**Kick-off memo: inert mine disposal trainer**

Naval diving schools and port survey contractors want a tethered underwater vehicle for inspection and for mine disposal training. It sends live video and carries no charge or firing parts. They order one at a time, often with a sensor of their own, and we expect to build about 20 a year.

Needs:
- Works in seawater to 300 m and swims at 0.8 m/s or more.
- Runs three hours at 165 W; recharges within 14 hours without being opened.
- Rises by itself when the drives stop. A swimmer alongside must be able to stop them.
- Tows to site at up to 3 m/s, with a pull of 600 N in line. Its widest points take 150 N downward, as when someone leans on them.
- Two people lift it: 30 kg at most. It fits a rack space of 1,100 x 600 x 350 mm, cables aside.
- Takes a customer's sensor of up to 2 kg with 12 V, 2 W and data, and keeps its trim with or without it.
- Opens and closes on board with hand tools.

Given interfaces:
- The customers' tether: up to 1 km, four cores of 0.25 mm², ending in a four-pin wet-mate connector.
- A tow shackle of 6 mm stock.
- A depth sensor with an ISO 228 G1/4 thread.

Cost: parts and assembly under EUR 18,000 each, and no more than EUR 4,000 for all tooling together.

We have a general marine workshop with machining, sheet, tube and welding, and regular suppliers for castings, forgings, mouldings, printing, spinning, rubber, coatings and electronics.

The designer's answer:

**What 300 m and a tow line ask**

At 300 m the sea presses with 1,025 x 9.81 x 300 = 3.0 MPa. The tow line pulls 600 N, and the widest points take 150 N. Lifting is milder: 24.9 kg weighs 244 N.

Power could come down the tether, but one pair of 0.25 mm² cores is 140 ohms over 1 km and back. Even 300 V would deliver at most 300² / (4 x 140) = 161 W. So the battery goes aboard, and the tether carries only video and data.

**One dry hull, opened at a ring**

An open frame with several pressure cans is easy to alter, but it adds seals and drag. I choose one hull of 250 mm with two domed ends. The straight part is 276 mm long, which leaves room in the rack for a tail and a towing gear.

The shells are 5052 aluminium, 6 mm thick. Hoop stress is 3.0 x 125 / 6 = 63 MPa, and 75 MPa where the sealing bore leaves 5 mm, against a yield near 190. Stainless steel of 3 mm would also carry the load, but on about 0.41 m² it weighs some 3 kg more. That would use up the ballast which a customer's sensor has to replace.

With EUR 4,000 for tooling, cast shells are out. Both domes have the same radius, so one spinning former serves both shells, and the seats are bored afterwards.

A 6061 ring joins them. A bolted outside flange would add width and drag, and it isn't needed, because the sea pushes the joint shut. Three O-rings of 3.5 mm are squeezed by 0.7 mm, a fifth. The rear shell is bonded on. The front one comes off after twelve M4 screws; two pry slots help.

**Seeing past the nose**

A clear dome would need a mould and scratches easily. A flat acrylic window of 40 mm, 12 thick over an opening of 28, bends to about 5 MPa. It lies 47 mm above the axis in a welded collar, with a lamp on each side. The payload hangs below.

**A propeller without a shaft seal**

A dry motor needs a rotating seal against 3.0 MPa. Instead, a frameless motor runs flooded: the potted stator is bonded on the tail boom and the magnet ring in the propeller's hub. It gives 0.5 N m at 2,300 rpm, or 120 W. With its losses and the electronics that fills the 165 W. Grooved acetal bushes, lubricated by the sea, run on stainless sleeves.

At 0.8 m/s, with a drag coefficient of 0.8 on the hull's section, drag is about 13 N before the tether's. Without the propeller's guard, thrust is estimated at 27 N at the bollard, and is less under way.

The propeller is printed in nylon powder and its seats are skimmed. A mould can't pay at 20 a year.

Open blades would turn within a swimmer's reach, so a guard, printed too, sits on the boom's collar with two M4 screws. Its ring stands 3.5 mm outside the blades' tips. Three hoops on six ribs close the inflow to gaps under 10 mm, narrower than a diver's finger, and leave 1.8 times the area that the blades sweep. Behind, the guard is open so that the propeller can come off, and there fingers can still reach the blades.

**Fins in the race**

Fins ahead of the propeller lose their grip at low speed. I put four behind it, on a pod that the boom carries through the propeller. They span 296 mm, inside the rack's 350. Full front corners, 50 mm from the axis, would run into the guard's ring, which reaches 52. They are cut back to pass it by 4 mm, and 1 mm less at the trailing edge keeps the moment on the axle.

Full deflection at 3 m/s puts about 50 N on each fin. If that acts 20 mm behind the axle, a pair needs 2.0 N m; at 1 m/s it needs 0.22. A 0.15 N m gearmotor, a 30:1 worm and a poor efficiency of 0.3 give 1.35 N m at 60 degrees/s. The worm's lead angle of 4.4 degrees holds the fins without power while friction stays above 0.08. At 2 N m the worm thrusts 2 / 0.0105 = 190 N into bearings with a static rating near 440 N. A tolerance ring slips at 3 N m, or 290 N, and protects the teeth. Small ball bearings take only about a quarter of their static rating as thrust, here 110 N, so the worms need thrust bearings before release, and those have to be tested.

The axles are 8 mm stainless, with two O-rings at each end. At the holder's pin hole the fin's load gives at most 50 x 39 / 18 = 108 MPa. The boom's 20 mm spindle sees only 18 MPa from two fins.

**A yoke that tows and dives**

A fixed nose eye would drag the vehicle's nose about whenever the line changes its angle. A yoke pivoted on the joint ring follows the line. It swings 90 degrees from a rest 8 degrees nose down and ends short of upright, so it falls back when the line slackens. Raised, it is the lifting handle.

Vertical thrusters would push the vehicle under, but they take power and more seals. Wings on the yoke do it while it swims: on their stop, ½ x 1,025 x 0.8² x 0.049 m² x 0.32 is about 5 N down, against 3 N of intended buoyancy. The price is that it can't hover.

The bail is 316 tube, 16 x 2. Treated as a beam free at both ends, it sees 600 x 284 / 4 over 275 mm³, or 155 MPa. Each 12 mm pivot pin sees 30 MPa, or 59 if one takes everything. The fork leaves 8 x 9 mm for the shackle. The wings are laser-cut 5052, folded at the root; 150 N at the tip gives an average of 80 MPa across the bolt holes.

**Inside: one chassis, low battery, loose ballast**

Two acetal discs carry tray, deck, boards and camera. The aft one slides on four rods, and the front one is screwed to their ends. A bought 25.2 V, 20 Ah pack lies low. Camera, tether modem, motor controller, gearmotors, encoders and depth sensor are bought too.

The nose holds a brass dummy of 1.54 kg and 1.3 kg of steel plates. A 2 kg sensor replaces the dummy and some plates; its supply is 12 V at 0.2 A, and a blanked port waits in the rear boss. Two shims of 0.1 kg, held by a loose steel plate of 0.37 kg, do the fine trim.

A magnet held on the hull closes a Hall switch and cuts the drives. A leak or a lost link does the same through the controller.

**Leads**

Tether and service lead leave by the rear boss, pass the pivot with slack, and are tied along the starboard wing and the bail. The service lead charges at 2 A, so 20 Ah takes ten hours plus the taper. Its plug has five pins, so a charger can't meet the tether's four. Motor wires and the pod's leads run inside the boom.

**Order of assembly and service**

Weld boss, collar, boom and yoke first, cut the sealing faces of boss and collar, then hard anodise the pressure housing. Fit the ring to the rear shell, then boom, guard, propeller and pod. Slide the chassis onto its rods, add boards and battery, close the front shell and test with a vacuum. Fins, yoke and wings come last.

On board, with the yoke raised, the front shell comes off forward with the lamps' coiled cord following it, and the battery slides out sideways. The propeller comes off aft once the pod is unclamped. Left free, the raised yoke could drop on hands at work in the hull. So before the shell comes off, a webbing strap of 20 mm x 1.5 m, to be packed with the vehicle, is drawn tight round bail and tail boom and holds the yoke against its stops.

**Check against the brief**

- Depth 300 m: to be tested. The rear boss weld is the weak place, with an estimated 36 MPa mean and 49 in bending, against about 90 for annealed 5052. The tail cap's 3.3 mm corner also needs proof.
- Speed 0.8 m/s: to be tested with the tether out and the guard on.
- Three hours: missed. 504 / 165 = 3.05 h with a new pack leaves no reserve, so an aged or cold one will miss it. Before release a pack of 25 Ah must replace it, which with a fifth lost still gives 0.8 x 25.2 x 25 / 165 = 3.05 h; an old pack in cold water may lose more, and has to be tried. The larger pack adds about 0.8 kg, so a longer hull has to be worked out to float it, with length, mass and trim anew.
- Recharge: ten hours plus taper with 20 Ah. With 25 Ah it is 12.5, which leaves 1.5 for the taper: to be tested.
- Rises by itself: to be tested. At the rated 24.9 kg it would sink, since it displaces an estimated 23.8 kg. It must be trimmed to about 23.5 kg, and 3.4 kg of loose ballast allows that.
- Swimmer's stop: provided, to be tested. The propeller's guard closes its sides and its inflow, and its cost in thrust has to be measured. From behind, fingers can still reach the blades, so the handbook tells a swimmer to stop the drives before touching the tail. That isn't enough: a removable grille must close the guard's rear.
- Tow, 600 N in line: met for a steady pull, 155 MPa at worst against a yield near 205 for annealed 316. Fatigue at the tow eye's weld, where the bail bends most, has yet to be worked out. A hard sideways pull isn't covered. At 3 m/s the fins may not reach full deflection, and aren't shown to hold it without the thrust bearings.
- 150 N at the widest points: to be tested. 80 MPa is only the average along the wing's bolt line, and the short flange behind the pivot takes more than its share. The fins are not for leaning on: 150 N at a fin's tip bends its axle.
- Mass: 24.9 kg of 30, met; the 25 Ah pack makes it 25.7 plus the added hull. Size: 960 x 532 x 296 mm with the yoke at rest, against 1,100 x 600 x 350, met, with 140 mm of length to spare for that hull.
- Payload: 12 V and 2.4 W for the 2 W asked, met; an I2C bus carries its data. 2 kg and the trim: to be tested in a tank. From the rated mass, buoyancy takes 1.4 kg of the ballast and leaves 2.0 kg to replace, with nothing in reserve, so the longer hull must add some.
- Opening on board: to be tested for the force that draws the shell off.
- Shackle, 6 mm stock in a gap of 8 x 9, and G1/4, tapped in the rear boss: met. The tether's lead ends in a four-pin wet-mate plug; the customers must be asked for make and gender. The modem over 1 km: to be tested.
- Cost: not costed, so neither EUR 18,000 each nor EUR 4,000 for tooling is shown; quotes have to settle both. The shared spinning former, the printed propeller, and turned and laser-cut pieces serve it.
- Stainless yoke and aluminium hull share the sea. Hard anodising and four zinc anodes protect them, and a deep scratch needs repair.
- Not yet in the model: it still has the 20 Ah pack and the shorter hull, and lacks the yoke's strap, the rear grille and the worms' thrust bearings.

design.py (build123d, millimetres) builds the pieces and their assembly, and ends with product, the parts list, where each made piece names the folder of its shop programs. Its other words: bodies: what moves as one, the first standing still; joins: how the copies of a body hold; joints: a tree, each at 0 in the pose drawn; holds_by: the pair that keeps a setting, or hand, or load; stops: copies that meet at the end of a range; couples: gears, screws, belts and cables; cables: drawn only; order: each copy with the way it comes from, and how far; show: about six seconds of the product at work; in_place: wound, tied or threaded where it sits; yearly: how many are made in a year; spec: the ratings, loads, sizes and flows of such a product; drives: what moves each axis; tools: tool points with their payload; balances: it walks, flies, swims or balances. Part 1 of 3:

FILE: design.py
"""Tethered underwater inspection vehicle with a winged tow yoke, four tail fins and a propeller that turns on the tail boom.

Stations are measured along the hull from the middle of the joint ring, positive toward the nose.
A round piece has its axis along its own Z; as fitted, its X points to port and its Y up.
"""
from math import acos, asin, atan2, cos, degrees, hypot, pi, radians, sin, sqrt, tan

from build123d import *


AXIS_HEIGHT = 172  # afloat, with room under the wings
PITCH = {2: 0.4, 3: 0.5, 4: 0.7, 5: 0.8, 6: 1, 8: 1.25, 10: 1.5}
CLEAR = {2: 2.4, 3: 3.4, 4: 4.5, 5: 5.5, 6: 6.6, 8: 9}
COAT_PLAY = 0.06  # off the radius of a spigot in the pressure housing, whose hard anodising grows 0.02 on each face
EDGE_BREAK = 0.3  # on cut edges that a hand or a lead meets

# Hull
HULL_R = 125
WALL = 6
FRONT_DOME, REAR_DOME = 210, -66
BAND, BAND_R = 16, 125.3
JOINT_R, JOINT_PLAY = 120, 0.1
MOUTH_R, FRONT_MOUTH, REAR_MOUTH, JOINT_RAMP = 121.2, 18.5, 12.5, 3.5  # the shells' holes and slots lie in a mouth that clears the O-rings
FRONT_SPIGOT, REAR_SPIGOT = 40, 27
SPIGOT_BORE_R, WEB_R = 109, 91
JOINT_GROOVES = (-30, 31, 39)  # aft edges
JOINT_GROOVE, JOINT_ROOT_R = 4.8, 117.2  # for 3.5 cord
SHELL_SCREW_AT, SHELL_THREAD = 22, 7.3
SHELL_SCREW_ANGLES = range(15, 360, 30)
KEEL, BOND_SCREW_AT = 270, -15  # one screw clocks the rear shell, and bonds the ring to it and to its anode
KEY_AT, KEY_HOLE, KEY_SLOT = 21, 6.8, (4.3, 15.5)  # the front shell meets its key before its O-rings
PRY_ANGLES, PRY_SLOT, SLOT_CORNER = (60, 240), (12, 2.5), 2

# Nose port
PORT_UP, PORT_AT, PORT_R = 47, 304, 34
FLARE_WIDE, FLARE_HIGH, FLARE = 56, 16, 33  # the recess opens more to the sides than up and down
COLLAR_TILT, COLLAR_R, COLLAR_LIP_R, COLLAR_BACK_R = 19, 56, 59, 46  # a round plug on a radius of the dome
COLLAR_SEAT, COLLAR_WAIST, COLLAR_BACK = 107.5, 96, 74  # from the dome's centre
RETAINER, RETAINER_BORE_R, RETAINER_SCREW_R, RETAINER_THREAD = 4, 16, 29, 7
RETAINER_ANGLES = range(45, 360, 90)
WINDOW_R, WINDOW, OPENING_R = 20, 12, 14
WINDOW_REBATE_R, WINDOW_REBATE = 18, 1.1  # for 1.5 cord
WINDOW_FLOAT = 0.1  # the O-ring holds the window against its retainer until the sea seats it
WINDOW_SEAT = PORT_AT - RETAINER - WINDOW - WINDOW_FLOAT
LAMP_Y, LAMP_D, LAMP, LAMP_LIGHT, LAMP_WAY = 27.5, 10, 18, 8, 6  # a lamp on each side, in a port of its own
LAMP_GROOVE_AT, LAMP_GROOVE, LAMP_ROOT_R = 8, 2.2, 3.85  # for 1.5 cord

# Rear boss and its fittings
BOSS_R, BOSS_FACE, BOSS = 67, -178, 18
BOSS_TAPER = tan(asin(BOSS_R / HULL_R))  # its seat is a cone from the dome's centre, square to the wall
BOSS_OUT = REAR_DOME - BOSS_FACE
BOSS_RIM = BOSS_OUT - BOSS_R / BOSS_TAPER
FITTING_R, PENETRATOR_HOLE, DEPTH_ANGLE, ANODE_ANGLE = 49, 10.2, 0, 290
M10_ANGLES = TETHER_ANGLE, SERVICE_ANGLE, VENT_ANGLE, RELIEF_ANGLE, PAYLOAD_ANGLE = 180, 220, 120, 60, 325
M10_SEAL, G_QUARTER_SEAL, SEATED = (11, 1.5), (14, 1.5), 0.78  # face seals: bore and cord; the share of the cord that is left
G_QUARTER, G_QUARTER_PITCH = 13.157, 1.337  # ISO 228 G1/4
FLANGE_R, FLANGE, FLANGE_SCREW_R, FLANGE_THREAD = 34, 8, 28, 10
FLANGE_ANGLES, FLANGE_DOWEL_ANGLE, FLANGE_DOWEL_HOLE = range(30, 360, 60), 0, 5.7
ANODE_R, ANODE = 11, 8

# Boom; behind its collar it is the propeller's spindle
BOOM_R = 16
BOOM_BORE_R, BOOM_END_R, BOOM_FRONT, BOOM_BORE_TO = 12, 15.5, -162, -316
BOOM_GROOVE, BOOM_ROOT_R, BOOM_GROOVE_IN = 2.2, 14.35, 4  # for 1.5 cord
BOOM_COLLAR_AT, BOOM_COLLAR, BOOM_COLLAR_R = -320, 22, 22
JOURNAL_R, JOURNAL, SLEEVE_BORE_R, SLEEVE_FLANGE_R, SLEEVE_FLANGE = 19, 11, 17.7, 23, 3  # a sleeve on the collar, whose bore passes the stator
SLEEVE_PIN, SLEEVE_PIN_OUT, SLEEVE_PIN_HOLE, FRONT_PIN_R, AFT_PIN_R = (2, 6), 1.8, (2.2, 2), 19.9, 17.5  # a pin keeps each sleeve from turning
SPINDLE_R, SPINDLE_BORE_R, SPINDLE_END, BOOM_AFT = 10, 5.5, -411, -420.5
TAIL_R, TAIL_ROOT_R, TAIL_GROOVES = 8, 6.85, (1.5, 4.9)  # for 1.5 cord
PHASE_HOLE, PHASE_DEPTH, PHASE_R, PHASE_LEAN, PHASE_ANGLES = 2.4, 16, 13.2, 25, (45, 90, 135)
LOCK_AT, LOCK_HOLE, LOCK_DIMPLE, LOCK_ANGLE = -403, 4.2, 1.5, 90

# Propeller
HUB_R, HUB, HUB_AT = 23.5, 70, -392.5
BLADES, BLADE_PITCH, BLADE_TRAIL, BLADE_ROLL = 4, 90, 17, 70
BLADE = ((10, 25, 5), (24, 17, 4), (35, 10, 3), (45, 4, 2))  # radius, depth along the axis, thickness
STATOR_R, STATOR, STATOR_AT, STATOR_SHOULDER_R = 17.5, 46, -382, 11
ROTOR_R, ROTOR_BORE_R, ROTOR, ROTOR_AT = 20.5, 18.2, 44, -381
HUB_WEB, FRONT_SEAT_R, AFT_SEAT_R, BOND = 8.5, 21.5, 14, 0.1
WET_BUSH, WET_FLANGE, WET_PLAY, WATER_WAY = 8, 2, 0.24, (3, 0.8)  # grooves, wide and deep, flush bore and face
AFT_JOURNAL_R, AFT_BUSH_R, AFT_FLANGE_R, AFT_FLANGE = 11.5, 16, 20, 1  # a sleeve on the spindle, between stator and pod
GUARD_R, GUARD_RING, GUARD_WALL, GUARD_HUB_R, GUARD_HUB = 49, (-59, -39), 3, 28, (4, 19)  # the guard's z is that of the boom's collar
GUARD_RIBS, GUARD_RIB = 6, ((25, 5), (27.5, 9), (51.5, -41), (49.5, -44))  # radius and z
GUARD_HOOPS = ((32.6, -6), (38.2, -17.5), (43.8, -29))  # gaps under 10
GUARD_SCREW_ANGLES, GUARD_SEAT_R = (0, 180), 26

# Pod
POD_R, POD_DOME_R = 45, 30
POD_FRONT, POD_DOME, POD_JOINT, POD_BAND, POD_AFT = -396, -440, -452, 11, -497
POD_COLLAR_R, POD_COLLAR = 24, 14
NECK_R, NECK_SLIT, NECK_SLIT_ANGLES = 13, (3, 13), (45, 135)
CLAMP_SLIT, CLAMP_SCREW_R, CLAMP_SEAT = 3, 18.5, 7
GEAR_ROOM_R, GEAR_ROOM = 30, 31
POD_BORE_R, POD_SPIGOT, POD_PILOT, RING_RECESS = 41, 18.5, 3, 2
POD_MOUTH_R, POD_MOUTH, POD_RAMP = 41.8, 10.5, 2.2  # the screw holes lie in a mouth that clears the O-ring
POD_GROOVE_IN, POD_GROOVE, POD_ROOT_R = 13.5, 2.7, 39.45  # for 2 cord
FACE_GROOVE = (39, 41.7, 1.55)  # radii and depth, for 2 cord
POD_SCREW_IN, POD_THREAD, RIM_SCREW_ANGLES = 7, 5.6, range(0, 360, 30)
POD_SCREW_ANGLES = (90, 210, 330)
RING_SCREW_R, RING_SCREW_ANGLES, RING_SCREW_SEAT, RING_THREAD = 35, (45, 135, 225, 315), 10, 7
RING_DOWEL_ANGLE, RING_DOWEL_HOLE = 65, 4.5
HARNESS_HOLE, HARNESS_R, HARNESS_ANGLE = 16, 18, 225
MOTOR_ROOM_R, TUBE_WEB = 32, 5
CONE_RIM = 23
CONE_ROOM, CONE, CONE_TIP_R, CONE_THREAD = 21, 36, 12, 9.5

# Fin drives
ELEVATOR_AT, RUDDER_AT, FIN_SWING = -433, -442, 25
MODULE, TEETH, WORM_PITCH_R, WORM_LEAD, BACKLASH = 0.7, 30, 4.5, 2.2, 0.04
MESH, FLANK, WHEEL_BACKLASH = 15.05, tan(radians(20)), 0.11
WHEEL_AT, WHEEL_FACE, WHEEL_R, WHEEL_BORE_R, WHEEL_SEAT_R, WHEEL_HUB_R = 15, 6, 11.5, 6.75, 6, 7
WHEEL_SCREW_AT, WHEEL_SCREW_HOLE = 6.5, 3.1
DOG, DOG_AT, DOG_CORNER = (27, 14, 2.5), 6.8, 1.5  # a plate on the wheel's hub, which meets the end of the gear room at 28 degrees each way
WORM_TIP_R, WORM_ROOT_R = WORM_PITCH_R + MODULE, WORM_PITCH_R - 1.25 * MODULE
WORM_GAP = WORM_LEAD / 2 - 2.5 * MODULE * FLANK + BACKLASH
WORM_SHOULDERS, WORM_THREAD, WORM_FLOAT = 33, (6, 26), 0.15
BEARING, BEARING_SEAT, WORM_JOURNAL = 5, 13.01, 6.005  # for 686 bearings: H7, a push fit, and k5
WORM_TAIL, WORM_SLOT, WORM_SLOT_DEPTH = 8, 2.2, 4  # the motor's tang of 2 floats in the slot
WORM_AT = POD_JOINT - RING_RECESS
MOTOR_SEAT, MOTOR_R, MOTOR, MOTOR_SCREWS, MOTOR_THREAD, MOTOR_POCKET = 12.5, 9.5, 50, 26, 4.6, (33, 19.6)
MOTOR_PILOT_D, MOTOR_PILOT, MOTOR_PILOT_PLAY = 10, 2, 0.02  # H7/h8, in line with the seat of the worm's rear bearing
AXLE_D, AXLE_END, AXLE_PIN_AT, CROSS_PIN = 8, 63, 55, 3
AXLE_R = AXLE_D / 2 - 0.025
GLAND_FACE, GLAND_SPOT, BUSH_D, BUSH, GLAND_D, GLAND, GLAND_LIP_D = 41.5, 17, 12, 4.8, 10.4, 5.7, 8.2
GLAND_ROOM, GLAND_SPACER = 1.9, 0.8  # each O-ring has a room of its own, and a back-up ring lies between them
BUSH_PRESS, BUSH_PLAY, END_PLAY = 0.09, 0.15, 0.15  # acetal bushes; the bore closes by most of the press
LEAD_IN, SEAL_LEAD_IN = (0.4, 45), (0.5, 30)  # how much wider the mouth is on each side, and the angle to the axis
ENCODER_AT, ENCODER_LUG, ENCODER_R, ENCODER_HUB_R = -22, 11.5, 9, 5.5

# Fins, from their axle
HOLDER_AT, HOLDER, HOLDER_R, HOLDER_NOSE, HOLDER_TAIL = 47, 16, 7, 36, 62
FIN, FIN_ROOT, FIN_TIP = 4, 50, 148
FIN_TIP_NOSE, FIN_TRAIL = 3, -83
FIN_CORNER = ((46, FIN_ROOT), (52, 56), (73.4, 56))  # cut back, 4 clear of the propeller's guard
FIN_BOLTS, FIN_BOLT_AT, FIN_WASHER = (28, -18, -54), 57, 1
FIN_NOTCH, FIN_NOTCH_TOP, FIN_NOTCH_CORNER = 11, 65, 4  # round the holder's hub

# Tow yoke; x runs along its arms from the pivot, z is square to the wings
YOKE_REST, YOKE_SWING = 8, 90  # the swing ends 8 short of upright, so that the yoke always falls back
ARM_IN, ARM, ARM_END, ARM_TOP, ARM_BOTTOM, EYE_R = 139, 6, 252, 10, -16, 28
BAIL_D, BAIL_BEND, BAIL_LEG = 16, 114, 6
BAIL_WALL, BAIL_END, BAIL_LAP, BAIL_TAPER, BAIL_TIP_R, BAIL_SLOT = 2, 12, 20, 14, 5.5, 6.2  # a slotted plug joins tube and arm
BAIL_Y, BAIL_AT = ARM_IN + ARM / 2, ARM_END + BAIL_END
APEX = BAIL_AT + BAIL_LEG + BAIL_BEND
TOW_EYE, TOW_EYE_R, TOW_PIN_AT, TOW_FORK, TOW_FORK_AT = 20, 11, 22, 9, 10
PIVOT_D, PIVOT_SEAT, PIVOT_STUD, PIVOT_THREAD, PIVOT_BUSH_D = 12, 113, 11, 13, 16
PIVOT_FLANGE_R, PIVOT_WASHER_R, PIVOT_WASHER, PIVOT_FLOAT = 16, 12, 1.5, 0.5  # the float, on both sides of each arm, takes up the width of the welded yoke
PIVOT_HEAD_AT, PIVOT_HEAD, PIVOT_FLATS = ARM_IN + ARM + PIVOT_WASHER + PIVOT_FLOAT, 4, 17
PIVOT_R = PIVOT_D / 2 - 0.025
BLOCK_FACE, BLOCK_R, BLOCK_TAIL_R = 135, 20, 12
STOP_R, STOP_HEAD, STOP_SHANK, STOP_STUD, STOP_THREAD = 41, (18, 9), 25, 16, 18.5  # an ISO 7379 shoulder screw under each pivot is the stop
STOP_SEAT, STOP_BUFFER_R = BLOCK_FACE - STOP_SHANK, 12
HORN_R, HORN_ANGLE, HORN_FOOT = 47, 26, 39
SHEET = 3
WING_TOP, WING_TIP = ARM_TOP + SHEET, 266
WING_ROOT = ARM_IN + ARM + 2 * SHEET
WING_TAIL, WING_NOSE = -47, 158
WING_NOTCH, WING_NOTCH_CORNER, WING_FLANGE_LOW = 14, 3.5, -16  # the root is folded down on both sides of the pivot
WING_FLANGES = ((WING_TAIL, -WING_NOTCH), (WING_NOTCH, WING_NOSE))
WING_BOLTS, WING_ANODE_AT, WING_BOLT_Z = (-21, 32, 84, 136), 110, -6
WING_HOLES = (*WING_BOLTS, WING_ANODE_AT)
WING_PLAN = ((WING_TAIL, WING_ROOT), (WING_NOSE, WING_ROOT), (20, WING_TIP), (-38, WING_TIP))
AFT_PLAN = ((-170, 142), (24, 155), (3, WING_TIP), (-80, WING_TIP))
LAP_SCREWS = ((-36, 189), (-31, 224), (-17, 223), (-5, 189), (11, 162))
TIP_SCREWS = ((-28, 254), (-5, 254))
TIP_SHEET, TIP_FLANGE_IN, TIP_TOP, TIP_FOOT, TIP_LOW = 2, 246, (-62, 2), (-72, 0), -33
LEAD_D, WING_TIES, TIE_HOLE_IN, ARM_TIE, BAIL_TIES = 4.5, (38, 128, 163), 6.5, 197, (24, 68)

# Chassis
ROD_CIRCLE_R, ROD_ANGLES, ROD_R, ROD_STUD, ROD_THREAD = 101, (30, 150, 250, 290), 5, 18, 16
PLATE, PLATE_R = 4, 107
DISC, DISC_R, AFT_DISC_AT, FRONT_DISC_AT = 8, 118, 50, 208
BAY = FRONT_DISC_AT - AFT_DISC_AT - DISC
BAY_AT = FRONT_DISC_AT - BAY / 2
ROD_BUSH_D, ROD_BUSH_FLANGE_R, ROD_BUSH_FLANGE = 10, 7, 2
ROD, ROD_SLIDE = FRONT_DISC_AT - ROD_BUSH_FLANGE - BAND / 2 - PLATE, 10.8
SHELF_SHEET, SHELF_WIDE, SHELF_LIP, SHELF_SCREW_Y, SHELF_SCREW_IN = 2, 140, 22, 62, 14
TRAY_AT, DECK_AT = -88, 26
BATTERY, STRAPS, BUFFER, BUFFER_Y, BUFFER_UP = (118, 140, 84), (-38, 38), 15, 36, -13
BOARD, BOARD_HOLES, BOARD_Y, BOARD_AT = (130, 66, 1.6), (120, 56), 35, DECK_AT + 8
TRIM_SHEET, TRIM, TRIM_UP, TRIM_PLATES = 6, (110, 62), -52, 4
TRIM_SHIM, SHIM, SHIM_UP, SHIM_SCREW_Y, SHIMS = 2, (190, 43), -43, 80, 2
DUMMY_R, DUMMY, DUMMY_UP, DUMMY_SCREW_Y = 45, 29, -50, 20
CAMERA, CAMERA_HOLES, LENS_R = (40, 40, 42), 30, 7
ESC, ESC_UP, ESC_HOLES = (70, 36, 16), 56, (60, 26)
MODEM, MODEM_UP, MODEM_HOLES = (70, 44, 16), -54, (60, 34)
SOCKET_D, SOCKET, PHASE_PLUG, TETHER_PLUG = 7, 7, (6, 22), (4, 18)  # in the starboard ends of controller and modem; the tether's plug passes the nut of its penetrator
COMPASS, COMPASS_UP, COMPASS_HOLES = (36, 24, 10), 95, 26
HALL_Y, HALL_UP, LEAK_UP, SENSOR = 18, 100, -103, (20, 10, 6)
PROBE, HULL_PROBE_UP, POD_PROBE_UP = (16, 8, 4), -113.5, -35.5
TAIL_PLUG, TAIL_PLUG_AT = (4.5, 36), -412
LAMP_SOCKET, LAMP_SOCKET_HEAD, LAMP_PLUG, JUNCTION_DOWN = (-78, 31), 3, (5, 20), 24
COIL_R, COIL_PITCH, COIL_TURNS, COIL_AT = 10, 3.5, 12, (250, -72, 10)  # the lamps' coiled cord, 750 long
# Sockets on the two boards: reference and place
POWER_SOCKETS = {"J1": (-30, 22), "J2": (-54, 4), "J3": (20, -24), "J4": (-50, -16), "J5": (44, 24), "J6": (54, 8)}
CONTROL_SOCKETS = {"J1": (20, 26), "J2": (-54, 16), "J3": (-54, 2), "J4": (-50, -14), "J5": (-36, -26), "J6": (-18, -26), "J7": (-24, 26),
                   "J8": (-4, 26), "J9": (2, -26), "J10": (52, -12), "J11": (53, 2), "J12": (52, 16), "J13": (22, -26), "J14": (40, -26), "J15": (-42, 26),
                   "J16": (41, 26), "J17": (-11, 13), "J18": (-11, 2)}

DOWN, UP = (Align.CENTER, Align.CENTER, Align.MAX), (Align.CENTER, Align.CENTER, Align.MIN)


# ---------------------------------------------------------------- features

def polar(r, angle):
    return r * cos(radians(angle)), r * sin(radians(angle))


def around(r, angles, z=0):
    return [Pos(*polar(r, a), z) for a in angles]


def radial(r, angles, z=0):
    """Places on a cylinder, with Z pointing outward."""
    return [Rot(0, 0, a) * Pos(r, 0, z) * Rot(0, 90, 0) for a in angles]


def corners(long, wide):
    return [(sx * long / 2, sy * wide / 2) for sx in (-1, 1) for sy in (-1, 1)]


def half_section(*points):
    """A sketch of (radius, z) points to revolve; a third figure is the radius of the arc that leads to that point."""
    with BuildSketch(Plane.XZ) as sketch:
        with BuildLine():
            for a, b in zip(points, points[1:] + points[:1]):
                RadiusArc(a[:2], b[:2], b[2]) if len(b) > 2 else Line(a[:2], b[:2])
        make_face()
    return sketch.sketch


def groove(r, root, start, end):
    return (r, start), (root, start), (root, end), (r, end)


def rims(part, r):
    """The circular edges of radius r, along Z."""
    return part.edges().filter_by(GeomType.CIRCLE).filter_by(lambda edge: abs(edge.radius - r) < 0.01).sort_by(Axis.Z)


def drilled(d, depth):
    with Locations((0, 0, -depth)):
        Cylinder(d / 2, depth + 0.3, align=UP, mode=Mode.SUBTRACT)


def lead_in(d, wider, angle):
    Cone(d / 2, d / 2 + wider, wider / tan(radians(angle)), align=DOWN, mode=Mode.SUBTRACT)


def spot_faced(d, reach):
    """A seat that is cut from below."""
    Cylinder(d / 2, reach, align=DOWN, mode=Mode.SUBTRACT)


def core_depth(size, thread):
    return thread + 2.5 * PITCH[size]


def tapped(size, thread):
    drilled(size, thread)
    drilled(size - PITCH[size], core_depth(size, thread))


def countersunk(size, depth):
    """For ISO 10642 heads."""
    drilled(CLEAR[size], depth)
    with Locations((0, 0, 0.3)):
        Cone(size / 2, 1.12 * size + 0.3, 0.62 * size + 0.3, align=DOWN, mode=Mode.SUBTRACT)


def stud(size, length):
    """Points of a threaded stud under a shoulder at z = 0, from the tip's centre to the relief."""
    r, p = size / 2, PITCH[size]
    return (0, -length), (r - 0.7 * p, -length), (r, 0.7 * p - length), (r, -2 * p), (r - 0.7 * p, -2 * p), (r - 0.7 * p, 0)


def tube(r, bore_r, length, edge=0.0):
    with BuildPart() as part:
        Cylinder(r, length, align=UP)
        if bore_r:
            Cylinder(bore_r, length, align=UP, mode=Mode.SUBTRACT)
        if edge:
            chamfer(part.edges().filter_by(GeomType.CIRCLE), edge)
    return part.part


# ---------------------------------------------------------------- hull

def shell_section(straight, mouth, seat, open_r):
    """A spun shell from z = 0: wide mouth, ramp, sealing bore, straight wall, and a hemisphere open to open_r, its edge square to the wall."""
    inner = HULL_R - WALL
    edge_r = open_r * inner / HULL_R
    return half_section((MOUTH_R + 0.5, 0), (HULL_R, 0), (HULL_R, straight), (open_r, straight + sqrt(HULL_R**2 - open_r**2), -HULL_R),
                        (edge_r, straight + sqrt(inner**2 - edge_r**2)), (inner, straight, inner), (inner, seat + 4), (JOINT_R, seat + 2),
                        (JOINT_R, mouth + JOINT_RAMP), (MOUTH_R, mouth), (MOUTH_R, 1))


MOUTH_SLOTS = [(KEEL, KEY_SLOT)] + [(angle, PRY_SLOT) for angle in PRY_ANGLES]


def make_front_shell():
    """Its O-rings are fitted with silicone grease. A vacuum draws it home; 0.1 bar of air, or a lever in each pry slot, takes it off."""
    straight = FRONT_DOME - BAND / 2
    with BuildPart() as part:
        revolve(shell_section(straight, FRONT_MOUTH, FRONT_SPIGOT, 5), Axis.Z)
        with Locations(Pos(0, 0, straight) * Rot(-COLLAR_TILT, 0, 0) * Pos(0, 0, HULL_R)):
            drilled(2 * COLLAR_LIP_R + 0.2, HULL_R - COLLAR_SEAT)
            drilled(2 * COLLAR_R + 0.2, HULL_R - COLLAR_WAIST)
        with Locations(radial(HULL_R, SHELL_SCREW_ANGLES, SHELL_SCREW_AT - BAND / 2)):
            countersunk(4, WALL)
        for angle, (wide, deep) in MOUTH_SLOTS:
            with BuildSketch(radial(HULL_R, [angle])[0]):
                RectangleRounded(2 * deep, wide, SLOT_CORNER)
            extrude(amount=WALL, both=True, mode=Mode.SUBTRACT)
    return part.part


def make_rear_shell():
    with BuildPart() as part:
        revolve(shell_section(-REAR_DOME - BAND / 2, REAR_MOUTH, REAR_SPIGOT, BOSS_R), Axis.Z)
        with Locations(radial(HULL_R, [KEEL], -BOND_SCREW_AT - BAND / 2)):
            countersunk(4, WALL)
    return part.part


LAND_R = MOUTH_R - JOINT_PLAY
RING_THREADS = radial(LAND_R, SHELL_SCREW_ANGLES, SHELL_SCREW_AT) + radial(LAND_R, [KEEL], BOND_SCREW_AT)
YOKE_SEATS = ((0, PIVOT_SEAT, 8, PIVOT_THREAD), (STOP_R, STOP_SEAT, 10, STOP_THREAD))  # under the axis, floor, thread and its depth


def make_joint_ring():
    r, half, step = JOINT_R - JOINT_PLAY, BAND / 2, MOUTH_R - JOINT_R
    aft, front, aft_land, front_land = -half - REAR_SPIGOT, half + FRONT_SPIGOT, -half - REAR_MOUTH, half + FRONT_MOUTH
    seals = [groove(r, JOINT_ROOT_R, z, z + JOINT_GROOVE) for z in JOINT_GROOVES]
    with BuildPart() as part:
        revolve(half_section((SPIGOT_BORE_R, aft), (r - 1, aft), (r, aft + 2), *seals[0], (r, aft_land), (LAND_R, aft_land + step), (LAND_R, -half), (BAND_R, -half), (BAND_R, half),
                             (LAND_R, half), (LAND_R, front_land - step), (r, front_land), *seals[1], *seals[2], (r, front - 2), (r - 1, front),
                             (SPIGOT_BORE_R, front), (SPIGOT_BORE_R, half), (WEB_R, half), (WEB_R, -half), (SPIGOT_BORE_R, -half)), Axis.Z)
        bores = rims(part, SPIGOT_BORE_R)
        chamfer([*rims(part, BAND_R), *rims(part, WEB_R), bores[0], bores[-1]], EDGE_BREAK)
        with Locations(RING_THREADS):
            tapped(4, SHELL_THREAD)
        with Locations(radial(LAND_R, [KEEL], KEY_AT)):
            drilled(4, KEY_HOLE)
        with Locations(around(ROD_CIRCLE_R, ROD_ANGLES, half)):
            drilled(6, BAND)
        for down, floor, size, depth in YOKE_SEATS:
            with Locations([Pos(0, -down) * place for place in radial(BAND_R, (0, 180))]):
                drilled(PIVOT_D, BAND_R - floor)
            with Locations([Pos(0, -down) * place for place in radial(floor, (0, 180))]):
                tapped(size, depth)
    return part.part


def flare_axes(rise):
    return [PORT_R + 0.1 + rise * tan(radians(angle)) for angle in (FLARE_WIDE, FLARE_HIGH)]


def flare_section(rise):
    with BuildSketch() as sketch:
        Ellipse(*flare_axes(rise))
    return sketch.sketch


def make_collar_blank():
    """About the dome's centre. Its lip lies on a seat in the shell, and it is round, so that it is welded in any way round."""
    with BuildPart() as part:
        revolve(half_section((0, COLLAR_BACK), (COLLAR_BACK_R, COLLAR_BACK), (COLLAR_R, COLLAR_WAIST), (COLLAR_R, COLLAR_SEAT), (COLLAR_LIP_R, COLLAR_SEAT),
                             (COLLAR_LIP_R, sqrt(HULL_R**2 - COLLAR_LIP_R**2)), (0, HULL_R, -HULL_R)), Axis.Z)
    return part.part


LAMPS = [Pos(side * LAMP_Y, 0) for side in (-1, 1)]


def make_nose_collar():
    """The port is cut along the hull's axis after welding, from the shell's mouth and key slot. The flare runs into the retainer's seat without a step."""
    face = Rot(COLLAR_TILT, 0, 0) * Pos(0, PORT_UP, PORT_AT - FRONT_DOME)
    seat = face * Pos(0, 0, -RETAINER)
    with BuildPart() as part:
        add(make_collar_blank())
        loft([face * Pos(0, 0, rise) * flare_section(rise) for rise in (0, FLARE)], ruled=True, mode=Mode.SUBTRACT)
        chamfer(part.edges().filter_by(GeomType.BSPLINE).filter_by(lambda edge: abs((edge @ 0.5).length - HULL_R) < 0.01), EDGE_BREAK)
        with Locations(face * Pos(0, 0, 1)):
            drilled(2 * PORT_R + 0.4, RETAINER + 1)
        with Locations(seat):
            drilled(2 * WINDOW_R + 0.3, WINDOW + WINDOW_FLOAT)
            drilled(2 * OPENING_R, 40)
        with Locations([seat * place for place in LAMPS]):
            drilled(LAMP_D, LAMP + WINDOW_FLOAT)
            drilled(LAMP_WAY, 40)
            lead_in(LAMP_D, *SEAL_LEAD_IN)
        with Locations([seat * place for place in around(RETAINER_SCREW_R, RETAINER_ANGLES)]):
            tapped(3, RETAINER_THREAD)
    return part.part


def make_window():
    with BuildPart() as part:
        revolve(half_section((0, 0), (WINDOW_REBATE_R, 0), (WINDOW_REBATE_R, WINDOW_REBATE), (WINDOW_R, WINDOW_REBATE), (WINDOW_R, WINDOW - 0.5), (WINDOW_R - 0.5, WINDOW), (0, WINDOW)), Axis.Z)
    return part.part


def make_window_retainer():
    with BuildPart() as part:
        revolve(half_section((RETAINER_BORE_R, 0), (PORT_R, 0), (PORT_R, RETAINER), (RETAINER_BORE_R + 2, RETAINER), (RETAINER_BORE_R, RETAINER - 2)), Axis.Z)
        with Locations(around(RETAINER_SCREW_R, RETAINER_ANGLES, RETAINER)):
            countersunk(3, RETAINER)
        with Locations([Pos(0, 0, RETAINER) * place for place in LAMPS]):
            drilled(LAMP_LIGHT, RETAINER)
    return part.part


def boss_section(stock=0.0):
    """stock: what is left on the wet face and in the bore until the boss is welded in."""
    bore = BOOM_END_R - stock
    return half_section((BOOM_END_R + 0.6, -stock), (BOSS_R - 4 - stock, -stock), (BOSS_R, 4), (BOSS_R, BOSS_RIM), ((BOSS_OUT - BOSS) * BOSS_TAPER, BOSS),
                        (BOOM_END_R + 0.6, BOSS), (bore, BOSS - 1.5 - 2.5 * stock), (bore, 1.5 + 2.5 * stock))


def make_rear_boss():
    """z = 0 is the wet face. Its cone bears on the shell's whole wall, and the butt is TIG welded through from both sides with 5356 filler.
    Face, bore and holes are cut after welding, from the shell's mouth and screw hole"""
    flip = Rot(180, 0, 0)
    with BuildPart() as part:
        revolve(boss_section(), Axis.Z)
        with Locations(around(FITTING_R, M10_ANGLES, BOSS)):
            drilled(PENETRATOR_HOLE, BOSS)
        with Locations(around(FITTING_R, [DEPTH_ANGLE], BOSS)):
            drilled(G_QUARTER, BOSS)
        with Locations([place * flip for place in around(FLANGE_SCREW_R, FLANGE_ANGLES) + around(FITTING_R, [ANODE_ANGLE])]):
            tapped(5, FLANGE_THREAD)
        with Locations(around(FLANGE_SCREW_R, [FLANGE_DOWEL_ANGLE])[0] * flip):
            drilled(4, FLANGE_DOWEL_HOLE)
    return part.part


# ---------------------------------------------------------------- boom and pod

COLLAR_SHOULDER, JOURNAL_END = BOOM_COLLAR_AT + BOOM_COLLAR, BOOM_COLLAR_AT - JOURNAL
PHASE_HOLES = [Rot(0, 0, angle) * Pos(PHASE_R, 0, JOURNAL_END) * Rot(0, 180 - PHASE_LEAN, 0) for angle in PHASE_ANGLES]


def phase_face(r):
    """A point of the boom's conical step, which is square to the leaning holes."""
    return r, JOURNAL_END + (r - PHASE_R) * tan(radians(PHASE_LEAN))


def make_boom():
    """z is the station. The stator's three wires are potted in the leaning holes, each on its own"""
    r, spindle, tail, flange = BOOM_END_R - COAT_PLAY, SPINDLE_R - COAT_PLAY, TAIL_R - COAT_PLAY, BOSS_FACE - FLANGE
    front_seal, stator = BOOM_FRONT - BOOM_GROOVE_IN, STATOR_AT + STATOR
    tail_seals = [p for z in TAIL_GROOVES for p in groove(tail, TAIL_ROOT_R, BOOM_AFT + z, BOOM_AFT + z + BOOM_GROOVE)]
    drill_point = (BOOM_BORE_R - SPINDLE_BORE_R) / tan(radians(59))
    with BuildPart() as part:
        revolve(half_section((SPINDLE_BORE_R + 0.5, BOOM_AFT), (tail - 0.4, BOOM_AFT), (tail, BOOM_AFT + 0.7), *tail_seals, (tail, SPINDLE_END), (spindle - 0.3, SPINDLE_END), (spindle, SPINDLE_END + 0.3),
                             (spindle, stator), (STATOR_SHOULDER_R, stator), phase_face(STATOR_SHOULDER_R), phase_face(r), (r, COLLAR_SHOULDER),
                             (BOOM_R, COLLAR_SHOULDER), (BOOM_R, flange), (r, flange), *groove(r, BOOM_ROOT_R, front_seal - BOOM_GROOVE, front_seal), (r, BOOM_FRONT - 1.5), (r - 0.6, BOOM_FRONT),
                             (BOOM_BORE_R, BOOM_FRONT), (BOOM_BORE_R, BOOM_BORE_TO), (SPINDLE_BORE_R, BOOM_BORE_TO - drill_point), (SPINDLE_BORE_R, BOOM_AFT + 0.5 / tan(radians(30)))), Axis.Z)
        with Locations([place * Pos(0, 0, 1) for place in PHASE_HOLES]):
            drilled(PHASE_HOLE, PHASE_DEPTH + 1)
        with Locations(radial(SPINDLE_R, [LOCK_ANGLE], LOCK_AT)):
            drilled(LOCK_HOLE, LOCK_DIMPLE)
    return part.part


def make_potting():
    """Cast round the stator's wires, between stator and boom and in their three holes"""
    bore, r, stator = STATOR_SHOULDER_R + 0.03, BOOM_END_R - 0.1, STATOR_AT + STATOR
    with BuildPart() as part:
        revolve(half_section((bore, stator), (r, stator), phase_face(r), phase_face(bore)), Axis.Z)
        with Locations([place * Pos(0, 0, 1) for place in PHASE_HOLES]):
            Cylinder(PHASE_HOLE / 2 - 0.03, PHASE_DEPTH - 3, align=DOWN)
    return part.part


def make_boom_flange():
    """Its holes are drilled after welding, from the dimple for the pod's lock screw"""
    with BuildPart() as part:
        add(tube(FLANGE_R, BOOM_END_R, FLANGE, 0.3))
        with Locations(around(FLANGE_SCREW_R, FLANGE_ANGLES, FLANGE)):
            drilled(CLEAR[5], FLANGE)
        with Locations(around(FLANGE_SCREW_R, [FLANGE_DOWEL_ANGLE], FLANGE)):
            drilled(4.2, FLANGE)
    return part.part


FRONT_PIN, AFT_PIN = Pos(0, FRONT_PIN_R, SLEEVE_FLANGE), Pos(AFT_PIN_R, 0)
SLEEVE_PIN_IN = SLEEVE_PIN[1] - SLEEVE_PIN_OUT


def make_boom_collar():
    """It bears on a shoulder of the boom, and carries the propeller's front sleeve, whose thrust face is z = 0."""
    bore, seat, r = BOOM_END_R, SLEEVE_BORE_R - 0.04, BOOM_COLLAR_R
    with BuildPart() as part:
        revolve(half_section((bore, -JOURNAL), (seat - 0.5, -JOURNAL), (seat, 0.5 - JOURNAL), (seat, SLEEVE_FLANGE), (r, SLEEVE_FLANGE), (r, BOOM_COLLAR - 2), (r - 2, BOOM_COLLAR),
                             (bore, BOOM_COLLAR)), Axis.Z)
        with Locations(radial(r, [KEEL, *GUARD_SCREW_ANGLES], BOOM_COLLAR / 2)):
            drilled(4, r - bore + 1)
        with Locations(FRONT_PIN * Rot(180, 0, 0)):
            drilled(SLEEVE_PIN[0], SLEEVE_PIN_IN)
    return part.part


def make_front_sleeve():
    """Journal and thrust face, which is z = 0. It is fitted with marine grease, and draws off aft over the stator when it is worn"""
    bore, r, rim = SLEEVE_BORE_R, JOURNAL_R, SLEEVE_FLANGE_R
    with BuildPart() as part:
        revolve(half_section((bore, -JOURNAL), (r - 0.5, -JOURNAL), (r, 0.5 - JOURNAL), (r, 0), (rim, 0), (rim, SLEEVE_FLANGE), (bore + 0.3, SLEEVE_FLANGE), (bore, SLEEVE_FLANGE - 0.3)), Axis.Z)
        chamfer(rims(part, rim), EDGE_BREAK)
        with Locations(FRONT_PIN):
            drilled(*SLEEVE_PIN_HOLE)
    return part.part


def make_aft_sleeve():
    """Journal and thrust face; z = 0 bears on the pod. It is fitted with marine grease, and slides off with the propeller"""
    bore, r, end = SPINDLE_R, AFT_JOURNAL_R, STATOR_AT - POD_FRONT - 0.3
    with BuildPart() as part:
        revolve(half_section((bore, 0), (AFT_FLANGE_R, 0), (AFT_FLANGE_R, AFT_FLANGE), (r, AFT_FLANGE), (r, end - 0.5), (r - 0.5, end), (bore + 0.3, end), (bore, end - 0.3)), Axis.Z)
        with Locations(AFT_PIN * Pos(0, 0, AFT_FLANGE)):
            drilled(SLEEVE_PIN_HOLE[0], AFT_FLANGE)
    return part.part


CLAMP_SCREW = Pos(CLAMP_SEAT, -CLAMP_SCREW_R, POD_COLLAR / 2) * Rot(0, 90, 0)


def make_pod_collar():
    """A slit clamp, which closes the pod's neck on the spindle. The hole in its back leads to the lock screw."""
    with BuildPart() as part:
        add(tube(POD_COLLAR_R, NECK_R + 0.04, POD_COLLAR, 0.5))
        with Locations((0, -CLAMP_SCREW_R)):
            Box(CLAMP_SLIT, POD_COLLAR_R, POD_COLLAR, align=UP, mode=Mode.SUBTRACT)
        with Locations(CLAMP_SCREW):
            Cylinder(4.5, POD_COLLAR_R, align=UP, mode=Mode.SUBTRACT)
            drilled(CLEAR[5], CLAMP_SEAT)
            drilled(5, CLAMP_SEAT + POD_COLLAR_R)
        with Locations(radial(POD_COLLAR_R, [LOCK_ANGLE], LOCK_AT - POD_FRONT + POD_COLLAR)):
            drilled(5, POD_COLLAR_R - NECK_R + 1)
        with Locations(AFT_PIN * Pos(0, 0, POD_COLLAR)):
            drilled(SLEEVE_PIN[0], SLEEVE_PIN_IN)
    return part.part


WORMS = ((WHEEL_AT, -MESH), (-MESH, WHEEL_AT))  # elevator, rudder
ENCODER_PINS = ((ENCODER_AT, -ENCODER_LUG), (-ENCODER_LUG, ENCODER_AT))
GLANDS = ((0, ELEVATOR_AT), (180, ELEVATOR_AT), (90, RUDDER_AT), (270, RUDDER_AT))
MOTOR_SCREW_PLACES = [(x + s * polar(MOTOR_SCREWS / 2, 45)[0], y + s * polar(MOTOR_SCREWS / 2, 45)[1]) for x, y in WORMS for s in (-1, 1)]


def make_pod_nose():
    """The gear case, with z = 0 at its aft face. The boom's O-rings pass the slit neck untouched, and seal in the narrow bore behind it."""
    dome, front, floor = POD_DOME - POD_JOINT, POD_FRONT - POD_JOINT, SPINDLE_END - POD_JOINT
    with BuildPart() as part:
        revolve(half_section((GEAR_ROOM_R + 0.4, 0), (POD_R, 0), (POD_R, dome), (POD_R - POD_DOME_R, dome + POD_DOME_R, -POD_DOME_R), (NECK_R, dome + POD_DOME_R), (NECK_R, front - 0.3),
                             (NECK_R - 0.3, front), (SPINDLE_R + 0.5, front), (SPINDLE_R, front - 0.5), (SPINDLE_R, floor), (TAIL_R + 0.6, floor), (TAIL_R, floor - 1.5), (TAIL_R, GEAR_ROOM),
                             (GEAR_ROOM_R, GEAR_ROOM), (GEAR_ROOM_R, 0.4)), Axis.Z)
        flip = Rot(180, 0, 0)
        with Locations([Pos(*at, GEAR_ROOM) * flip for at in WORMS]):
            drilled(BEARING_SEAT, BEARING + WORM_FLOAT)
            drilled(10, BEARING + 0.6)
            lead_in(BEARING_SEAT, *LEAD_IN)
        with Locations([Pos(*at, GEAR_ROOM) * flip for at in ENCODER_PINS]):
            drilled(3, 4.5)
        with Locations([place * flip for place in around(RING_SCREW_R, RING_SCREW_ANGLES)]):
            tapped(3, RING_THREAD)
        with Locations(around(RING_SCREW_R, [RING_DOWEL_ANGLE])[0] * flip):
            drilled(3, RING_DOWEL_HOLE)
        glands = [radial(GLAND_FACE, [angle], at - POD_JOINT)[0] for angle, at in GLANDS]
        with Locations(glands):
            Cylinder(GLAND_SPOT / 2, POD_R - GLAND_FACE + 1, align=UP, mode=Mode.SUBTRACT)
            for d, depth in ((BUSH_D, BUSH), (GLAND_D, BUSH + GLAND), (GLAND_LIP_D, 13.5)):
                drilled(d, depth)
            lead_in(BUSH_D, *LEAD_IN)
        with Locations([place * Pos(0, 0, -BUSH) for place in glands]):
            lead_in(GLAND_D, *SEAL_LEAD_IN)
        with Locations([Pos(0, 0, front) * Rot(0, 0, angle) for angle in NECK_SLIT_ANGLES]):
            Box(2 * NECK_R + 2, *NECK_SLIT, align=DOWN, mode=Mode.SUBTRACT)
        with Locations(radial(NECK_R, [LOCK_ANGLE], LOCK_AT - POD_JOINT)):
            drilled(4, NECK_R - SPINDLE_R + 1)
    return part.part


POD_LAND_R = POD_MOUTH_R - COAT_PLAY - 0.02


def pod_spigot(shoulder):
    """Points of a spigot that points aft, from its shoulder to its end."""
    r, seal = POD_BORE_R - COAT_PLAY, shoulder - POD_GROOVE_IN
    return ((POD_LAND_R, shoulder), (POD_LAND_R, shoulder - POD_MOUTH + 0.8), (r, shoulder - POD_MOUTH), *groove(r, POD_ROOT_R, seal, seal - POD_GROOVE),
            (r, shoulder - POD_SPIGOT + 1.2), (r - 0.6, shoulder - POD_SPIGOT))


def pod_socket(floor):
    """Points of the socket for it, from its floor to its mouth at z = 0."""
    return (POD_BORE_R, floor), (POD_BORE_R, -POD_MOUTH - POD_RAMP), (POD_MOUTH_R, -POD_MOUTH), (POD_MOUTH_R, -0.5), (POD_MOUTH_R + 0.3, 0)


def make_pod_ring():
    """The black bulkhead that carries both gearmotors, with z = 0 at its front face."""
    inner, outer, deep = FACE_GROOVE
    aft, pilot, flip = -POD_BAND - POD_SPIGOT, GEAR_ROOM_R - COAT_PLAY, Rot(180, 0, 0)
    with BuildPart() as part:
        revolve(half_section((0, -RING_RECESS), (pilot - 1.5, -RING_RECESS), (pilot - 1.5, POD_PILOT), (pilot - 0.5, POD_PILOT), (pilot, POD_PILOT - 0.5), (pilot, 0), (inner, 0), (inner, -deep),
                             (outer, -deep), (outer, 0), (POD_R, 0), (POD_R, -POD_BAND), *pod_spigot(-POD_BAND), (0, aft)), Axis.Z)
        with Locations([Pos(*at, -RING_RECESS) for at in WORMS]):
            Cylinder(BEARING_SEAT / 2, BEARING, align=DOWN, mode=Mode.SUBTRACT)
            drilled(MOTOR_PILOT_D, MOTOR_SEAT - RING_RECESS)
            lead_in(BEARING_SEAT, *LEAD_IN)
        with BuildSketch(Plane.XY.offset(aft)):
            with Locations(WORMS):
                SlotOverall(*MOTOR_POCKET, rotation=45)
        extrude(amount=-aft - MOTOR_SEAT, mode=Mode.SUBTRACT)
        with Locations([Pos(*at, -MOTOR_SEAT) * flip for at in WORMS]):
            lead_in(MOTOR_PILOT_D, *LEAD_IN)
        with Locations([Pos(*at, -MOTOR_SEAT) * flip for at in MOTOR_SCREW_PLACES]):
            tapped(2, MOTOR_THREAD)
        with Locations(around(RING_SCREW_R, RING_SCREW_ANGLES)):
            drilled(CLEAR[3], -aft)
        with Locations(around(RING_SCREW_R, RING_SCREW_ANGLES, -RING_SCREW_SEAT)):
            spot_faced(6, -aft)
        with Locations(around(RING_SCREW_R, [RING_DOWEL_ANGLE])):
            drilled(3.1, RING_DOWEL_HOLE)
        with Locations(around(HARNESS_R, [HARNESS_ANGLE], -RING_RECESS)):
            drilled(HARNESS_HOLE, -aft)
        with Locations(radial(POD_LAND_R, POD_SCREW_ANGLES, -POD_BAND - POD_SCREW_IN)):
            tapped(3, POD_THREAD)
    return part.part


POD_TUBE = POD_JOINT - POD_BAND - POD_AFT


def make_pod_tube():
    """z = 0 is its mouth; its other end is a spigot for the cone."""
    web = TUBE_WEB - POD_TUBE
    with BuildPart() as part:
        revolve(half_section(*pod_socket(web), (POD_R, 0), (POD_R, -POD_TUBE), *pod_spigot(-POD_TUBE), (MOTOR_ROOM_R, -POD_TUBE - POD_SPIGOT), (MOTOR_ROOM_R, web)), Axis.Z)
        with Locations(radial(POD_R, POD_SCREW_ANGLES, -POD_SCREW_IN)):
            countersunk(3, 5)
        with Locations(radial(POD_LAND_R, RIM_SCREW_ANGLES, -POD_TUBE - POD_SCREW_IN)):
            tapped(3, POD_THREAD)
    return part.part


def make_pod_cone():
    """The dark cap, with its ring of screws; z = 0 is its mouth. It carries the pod's anode"""
    with BuildPart() as part:
        revolve(half_section((0, -CONE_ROOM), *pod_socket(-CONE_ROOM), (POD_R, 0), (POD_R, -CONE_RIM), (CONE_TIP_R, -CONE), (0, -CONE)), Axis.Z)
        with Locations(radial(POD_R, RIM_SCREW_ANGLES, -POD_SCREW_IN)):
            countersunk(3, 5)
        with Locations(Pos(0, 0, -CONE) * Rot(180, 0, 0)):
            tapped(5, CONE_THREAD)
    return part.part


# ---------------------------------------------------------------- fin drives and fins

def make_worm_blank(stock=0.0):
    """z = 0 is the shoulder at the rear bearing. stock: what is ground off the journals after hardening"""
    start, end = WORM_THREAD
    neck, top, r = WORM_ROOT_R - 0.1, WORM_SHOULDERS + BEARING - 0.2, WORM_JOURNAL / 2 + stock
    with BuildPart() as part:
        revolve(half_section((0, -WORM_TAIL), (r - 0.4, -WORM_TAIL), (r, 0.4 - WORM_TAIL), (r, 0), (neck, 0), (neck, start), (WORM_TIP_R, start), (WORM_TIP_R, end), (neck, end),
                             (neck, WORM_SHOULDERS), (r, WORM_SHOULDERS), (r, top - 0.4), (r - 0.4, top), (0, top)), Axis.Z)
    return part.part


def make_worm():
    """One right-hand start, hardened and polished, which runs in synthetic gear grease; the middle of the groove crosses +X at z = 0 and at every lead."""
    out = WORM_TIP_R + 0.1
    half = WORM_GAP / 2 + (out - WORM_ROOT_R) * FLANK
    with BuildPart() as turn:
        sweep(half_section((WORM_ROOT_R, -WORM_GAP / 2), (out, -half), (out, half), (WORM_ROOT_R, WORM_GAP / 2)), Edge.make_helix(WORM_LEAD, WORM_LEAD, WORM_PITCH_R), is_frenet=True)
    with BuildPart() as part:
        add(make_worm_blank())
        for k in range(int(WORM_THREAD[1] / WORM_LEAD) + 2):
            add(turn.part.moved(Pos(0, 0, k * WORM_LEAD)), mode=Mode.SUBTRACT)
        with Locations((0, 0, -WORM_TAIL)):
            Box(8, WORM_SLOT, WORM_SLOT_DEPTH, align=UP, mode=Mode.SUBTRACT)
    return part.part


def wheel_hub_section(rim):
    """rim: the radius of the plate."""
    bore, start, end = AXLE_D / 2, -WHEEL_FACE / 2 - 0.5, DOG_AT + DOG[2]
    return half_section((bore + 0.4, start), (WHEEL_SEAT_R - 0.4, start), (WHEEL_SEAT_R, start + 0.4), (WHEEL_SEAT_R, WHEEL_FACE / 2), (WHEEL_HUB_R, WHEEL_FACE / 2), (WHEEL_HUB_R, DOG_AT),
                        (rim, DOG_AT), (rim, end), (bore + 0.4, end), (bore, end - 0.4), (bore, start + 0.4))


def dog_outline():
    with BuildSketch() as sketch:
        RectangleRounded(*DOG[:2], DOG_CORNER)
    return sketch.sketch


def make_wheel_hub():
    """A cross screw, which a key reaches from the open gear room, clamps it on the axle. The wheel sits on it on a tolerance ring, which slips at 3 N m; z = 0 is the middle of the teeth"""
    with BuildPart() as part:
        revolve(wheel_hub_section(DOG[0]), Axis.Z)
        extrude(dog_outline(), 2 * DOG_AT, both=True, mode=Mode.INTERSECT)
        with Locations(radial(WHEEL_HUB_R, [90], WHEEL_SCREW_AT)):
            drilled(WHEEL_SCREW_HOLE, 2 * WHEEL_HUB_R)
    return part.part


AXLE_HOLES = [radial(AXLE_D / 2, [0], z)[0] for z in (AXLE_PIN_AT, -AXLE_PIN_AT)]
AXLE_THREAD = radial(AXLE_D / 2, [90], WHEEL_AT + WHEEL_SCREW_AT)[0]


def make_fin_axle():
    with BuildPart() as part:
        Cylinder(AXLE_R, 2 * AXLE_END)
        chamfer(part.edges().filter_by(GeomType.CIRCLE), 0.5)
        with Locations(AXLE_HOLES):
            drilled(CROSS_PIN, AXLE_D)
        with Locations(AXLE_THREAD):
            drilled(3, AXLE_D)
    return part.part

def make_fin_bush():
    """Its nose reaches past the gland's lead-in, and closes the room of the outer O-ring"""
    nose, end = GLAND_D / 2 - 0.05, 2 * GLAND_ROOM + GLAND_SPACER - BUSH - GLAND
    r, bore, rim, flange = (BUSH_D + BUSH_PRESS) / 2, (AXLE_D + BUSH_PLAY) / 2, GLAND_SPOT / 2 - 0.5, HOLDER_AT - GLAND_FACE - END_PLAY
    with BuildPart() as part:
        revolve(half_section((bore, end), (nose, end), (nose, 0.1 - BUSH), (r - 0.4, 0.1 - BUSH), (r, 0.5 - BUSH), (r, 0), (rim, 0), (rim, flange - 1), (rim - 1, flange), (bore, flange)), Axis.Z)
    return part.part


def holder_outline():
    with BuildSketch() as sketch:
        Circle(HOLDER_R)
        with Locations((-HOLDER_TAIL, -HOLDER_R)):
            Rectangle(HOLDER_TAIL + HOLDER_NOSE, HOLDER_R - FIN / 2, align=(Align.MIN, Align.MIN))
        fillet(sketch.vertices().filter_by(lambda v: abs(v.Y + FIN / 2) < 0.01 and abs(v.X) < HOLDER_R + 1), 3.2)
        fillet(sketch.vertices().group_by(Axis.X)[-1], 2)
    return sketch.sketch


def make_fin_holder():
    """It carries the fin on both sides of the axle, and bridges its notch."""
    with BuildPart() as part:
        extrude(holder_outline(), HOLDER)
        Cylinder(AXLE_D / 2, HOLDER, align=UP, mode=Mode.SUBTRACT)
        with Locations(radial(HOLDER_R, [270], AXLE_PIN_AT - HOLDER_AT)):
            drilled(CROSS_PIN, 2 * HOLDER_R)
        with Locations([Pos(x, 0) * radial(HOLDER_R, [270], FIN_BOLT_AT - HOLDER_AT)[0] for x in FIN_BOLTS]):
            drilled(CLEAR[4], HOLDER_R)
    return part.part


def make_fin():
    """25 degrees at 3 m/s give 50 N, and 13 MPa at the front washer."""
    with BuildPart() as part:
        with BuildSketch() as sketch:
            Polygon((FIN_TRAIL, FIN_ROOT), *FIN_CORNER, (FIN_TIP_NOSE, FIN_TIP), (FIN_TRAIL, FIN_TIP), align=None)
            RectangleRounded(2 * FIN_NOTCH, 2 * FIN_NOTCH_TOP, FIN_NOTCH_CORNER, mode=Mode.SUBTRACT)
            rows = sketch.vertices().group_by(Axis.Y)
            fillet(rows[0] + rows[1] + rows[-1], 2.2)
            with Locations([(x, FIN_BOLT_AT) for x in FIN_BOLTS]):
                Circle(CLEAR[4] / 2, mode=Mode.SUBTRACT)
        extrude(amount=FIN)
    return part.part


# ---------------------------------------------------------------- propeller

def make_propeller():
    """Left-handed. Its hub holds the motor's rotor and both bushes."""
    sections, bore, shoulder = [], ROTOR_R + BOND, ROTOR_AT - HUB_AT
    for r, depth, thick in BLADE:
        angle = atan2(BLADE_PITCH, 2 * pi * r)
        with BuildSketch(Plane.YZ.offset(r)) as section:
            with Locations((0, BLADE_TRAIL + depth / 2)):
                Ellipse(depth / 2 / sin(angle), thick / 2, rotation=-degrees(angle))
        sections.append(section.sketch)
    with BuildPart() as blade:
        loft(sections)
    with BuildPart() as part:
        add(tube(HUB_R, 0, HUB, 1))
        with PolarLocations(0, BLADES):
            add(blade.part)
        with Locations((0, 0, HUB)):
            drilled(2 * FRONT_SEAT_R, WET_BUSH + 0.5)
            drilled(2 * bore, HUB - shoulder)
            drilled(2 * bore - 3.2, HUB - HUB_WEB)
            drilled(2 * AFT_SEAT_R, HUB)
    return part.part


def water_ways(bore):
    return [Rot(0, 0, angle) * Pos(bore + WATER_WAY[1] - WATER_WAY[0] / 2, 0, WET_FLANGE) for angle in range(0, 360, 90)]


def wet_bush(journal_r, seat_r, rim):
    """Lubricated and flushed by the sea; z = 0 is the back of its flange"""
    bore, r, (wide, deep) = journal_r + WET_PLAY / 2, seat_r + BUSH_PRESS / 2, WATER_WAY
    with BuildPart() as part:
        revolve(half_section((bore, -WET_BUSH), (r - 0.4, -WET_BUSH), (r, 0.5 - WET_BUSH), (r, 0), (rim, 0), (rim, WET_FLANGE), (bore + 0.4, WET_FLANGE), (bore, WET_FLANGE - 0.4)), Axis.Z)
        with Locations(water_ways(bore)):
            drilled(wide, WET_BUSH + WET_FLANGE)
            Box(rim, wide, deep, align=(Align.MIN, Align.CENTER, Align.MAX), mode=Mode.SUBTRACT)
    return part.part


def make_front_propeller_bush():
    return wet_bush(JOURNAL_R, FRONT_SEAT_R, SLEEVE_FLANGE_R)


def make_aft_propeller_bush():
    return wet_bush(AFT_JOURNAL_R, AFT_SEAT_R, AFT_BUSH_R)


def make_propeller_guard():
    """Printed; its hub sits on the boom's collar. It is open behind, so that the propeller draws off aft"""
    bore, rim, (aft, front), (start, end) = BOOM_COLLAR_R + 0.1, GUARD_R + GUARD_WALL, GUARD_HUB, GUARD_RING
    with BuildPart() as rib:
        extrude(half_section(*GUARD_RIB), GUARD_WALL / 2, both=True)
    with BuildPart() as part:
        revolve(half_section((bore, aft), (GUARD_HUB_R, aft), (GUARD_HUB_R, front), (bore, front)), Axis.Z)
        with PolarLocations(0, GUARD_RIBS, 180 / GUARD_RIBS):
            add(rib.part)
        for r, z in GUARD_HOOPS:
            with Locations((0, 0, z)):
                Torus(r, GUARD_WALL / 2)
        revolve(half_section((GUARD_R, start), (rim, start), (rim, end), (GUARD_R, end)), Axis.Z)
        with Locations(radial(GUARD_SEAT_R, GUARD_SCREW_ANGLES, BOOM_COLLAR / 2)):
            drilled(CLEAR[4], GUARD_SEAT_R - bore + 1)
            Cylinder(4.2, 4, align=UP, mode=Mode.SUBTRACT)
    return part.part


# ---------------------------------------------------------------- tow yoke and wings

def make_yoke_arm():
    """Two horns on its eye meet the buffer on the stop screw at the ends of the swing"""
    hollow = STOP_R - EYE_R
    ends = degrees(2 * asin((hollow - STOP_BUFFER_R) / 2 / STOP_R))
    upright, rest = 270 + YOKE_REST - YOKE_SWING + ends, 270 + YOKE_REST - ends
    back = upright - HORN_ANGLE
    with BuildPart() as part:
        with BuildSketch() as sketch:
            Polygon((0, 0), polar(EYE_R, back - 45), polar(HORN_R, back), polar(HORN_R, upright), align=None)
            Polygon((0, 0), polar(HORN_R, rest), polar(HORN_R, rest + HORN_ANGLE), (HORN_FOOT, ARM_BOTTOM), align=None)
            Circle(EYE_R)
            Polygon((0, ARM_BOTTOM), (ARM_END, ARM_BOTTOM), (ARM_END, ARM_TOP), (0, ARM_TOP), align=None)
            fillet(sketch.vertices().group_by(Axis.X)[-1], 2)
            SlotArc(Edge.make_circle(STOP_R, start_angle=upright, end_angle=rest), 2 * hollow, mode=Mode.SUBTRACT)
            fillet(sketch.vertices().filter_by(lambda v: v.X > 0 and (abs(hypot(v.X, v.Y) - EYE_R) < 0.01 and v.Y > 0 or hypot(v.X - HORN_FOOT, v.Y - ARM_BOTTOM) < 0.01)), 8)
            fillet(sketch.vertices().filter_by(lambda v: HORN_R - 2 < hypot(v.X, v.Y) < HORN_R + 0.01 and v.X < EYE_R), 1.5)
            Circle(PIVOT_BUSH_D / 2, mode=Mode.SUBTRACT)
            with Locations([(x, WING_BOLT_Z) for x in WING_HOLES]):
                Circle(2.5, mode=Mode.SUBTRACT)
        extrude(amount=ARM)
    return part.part
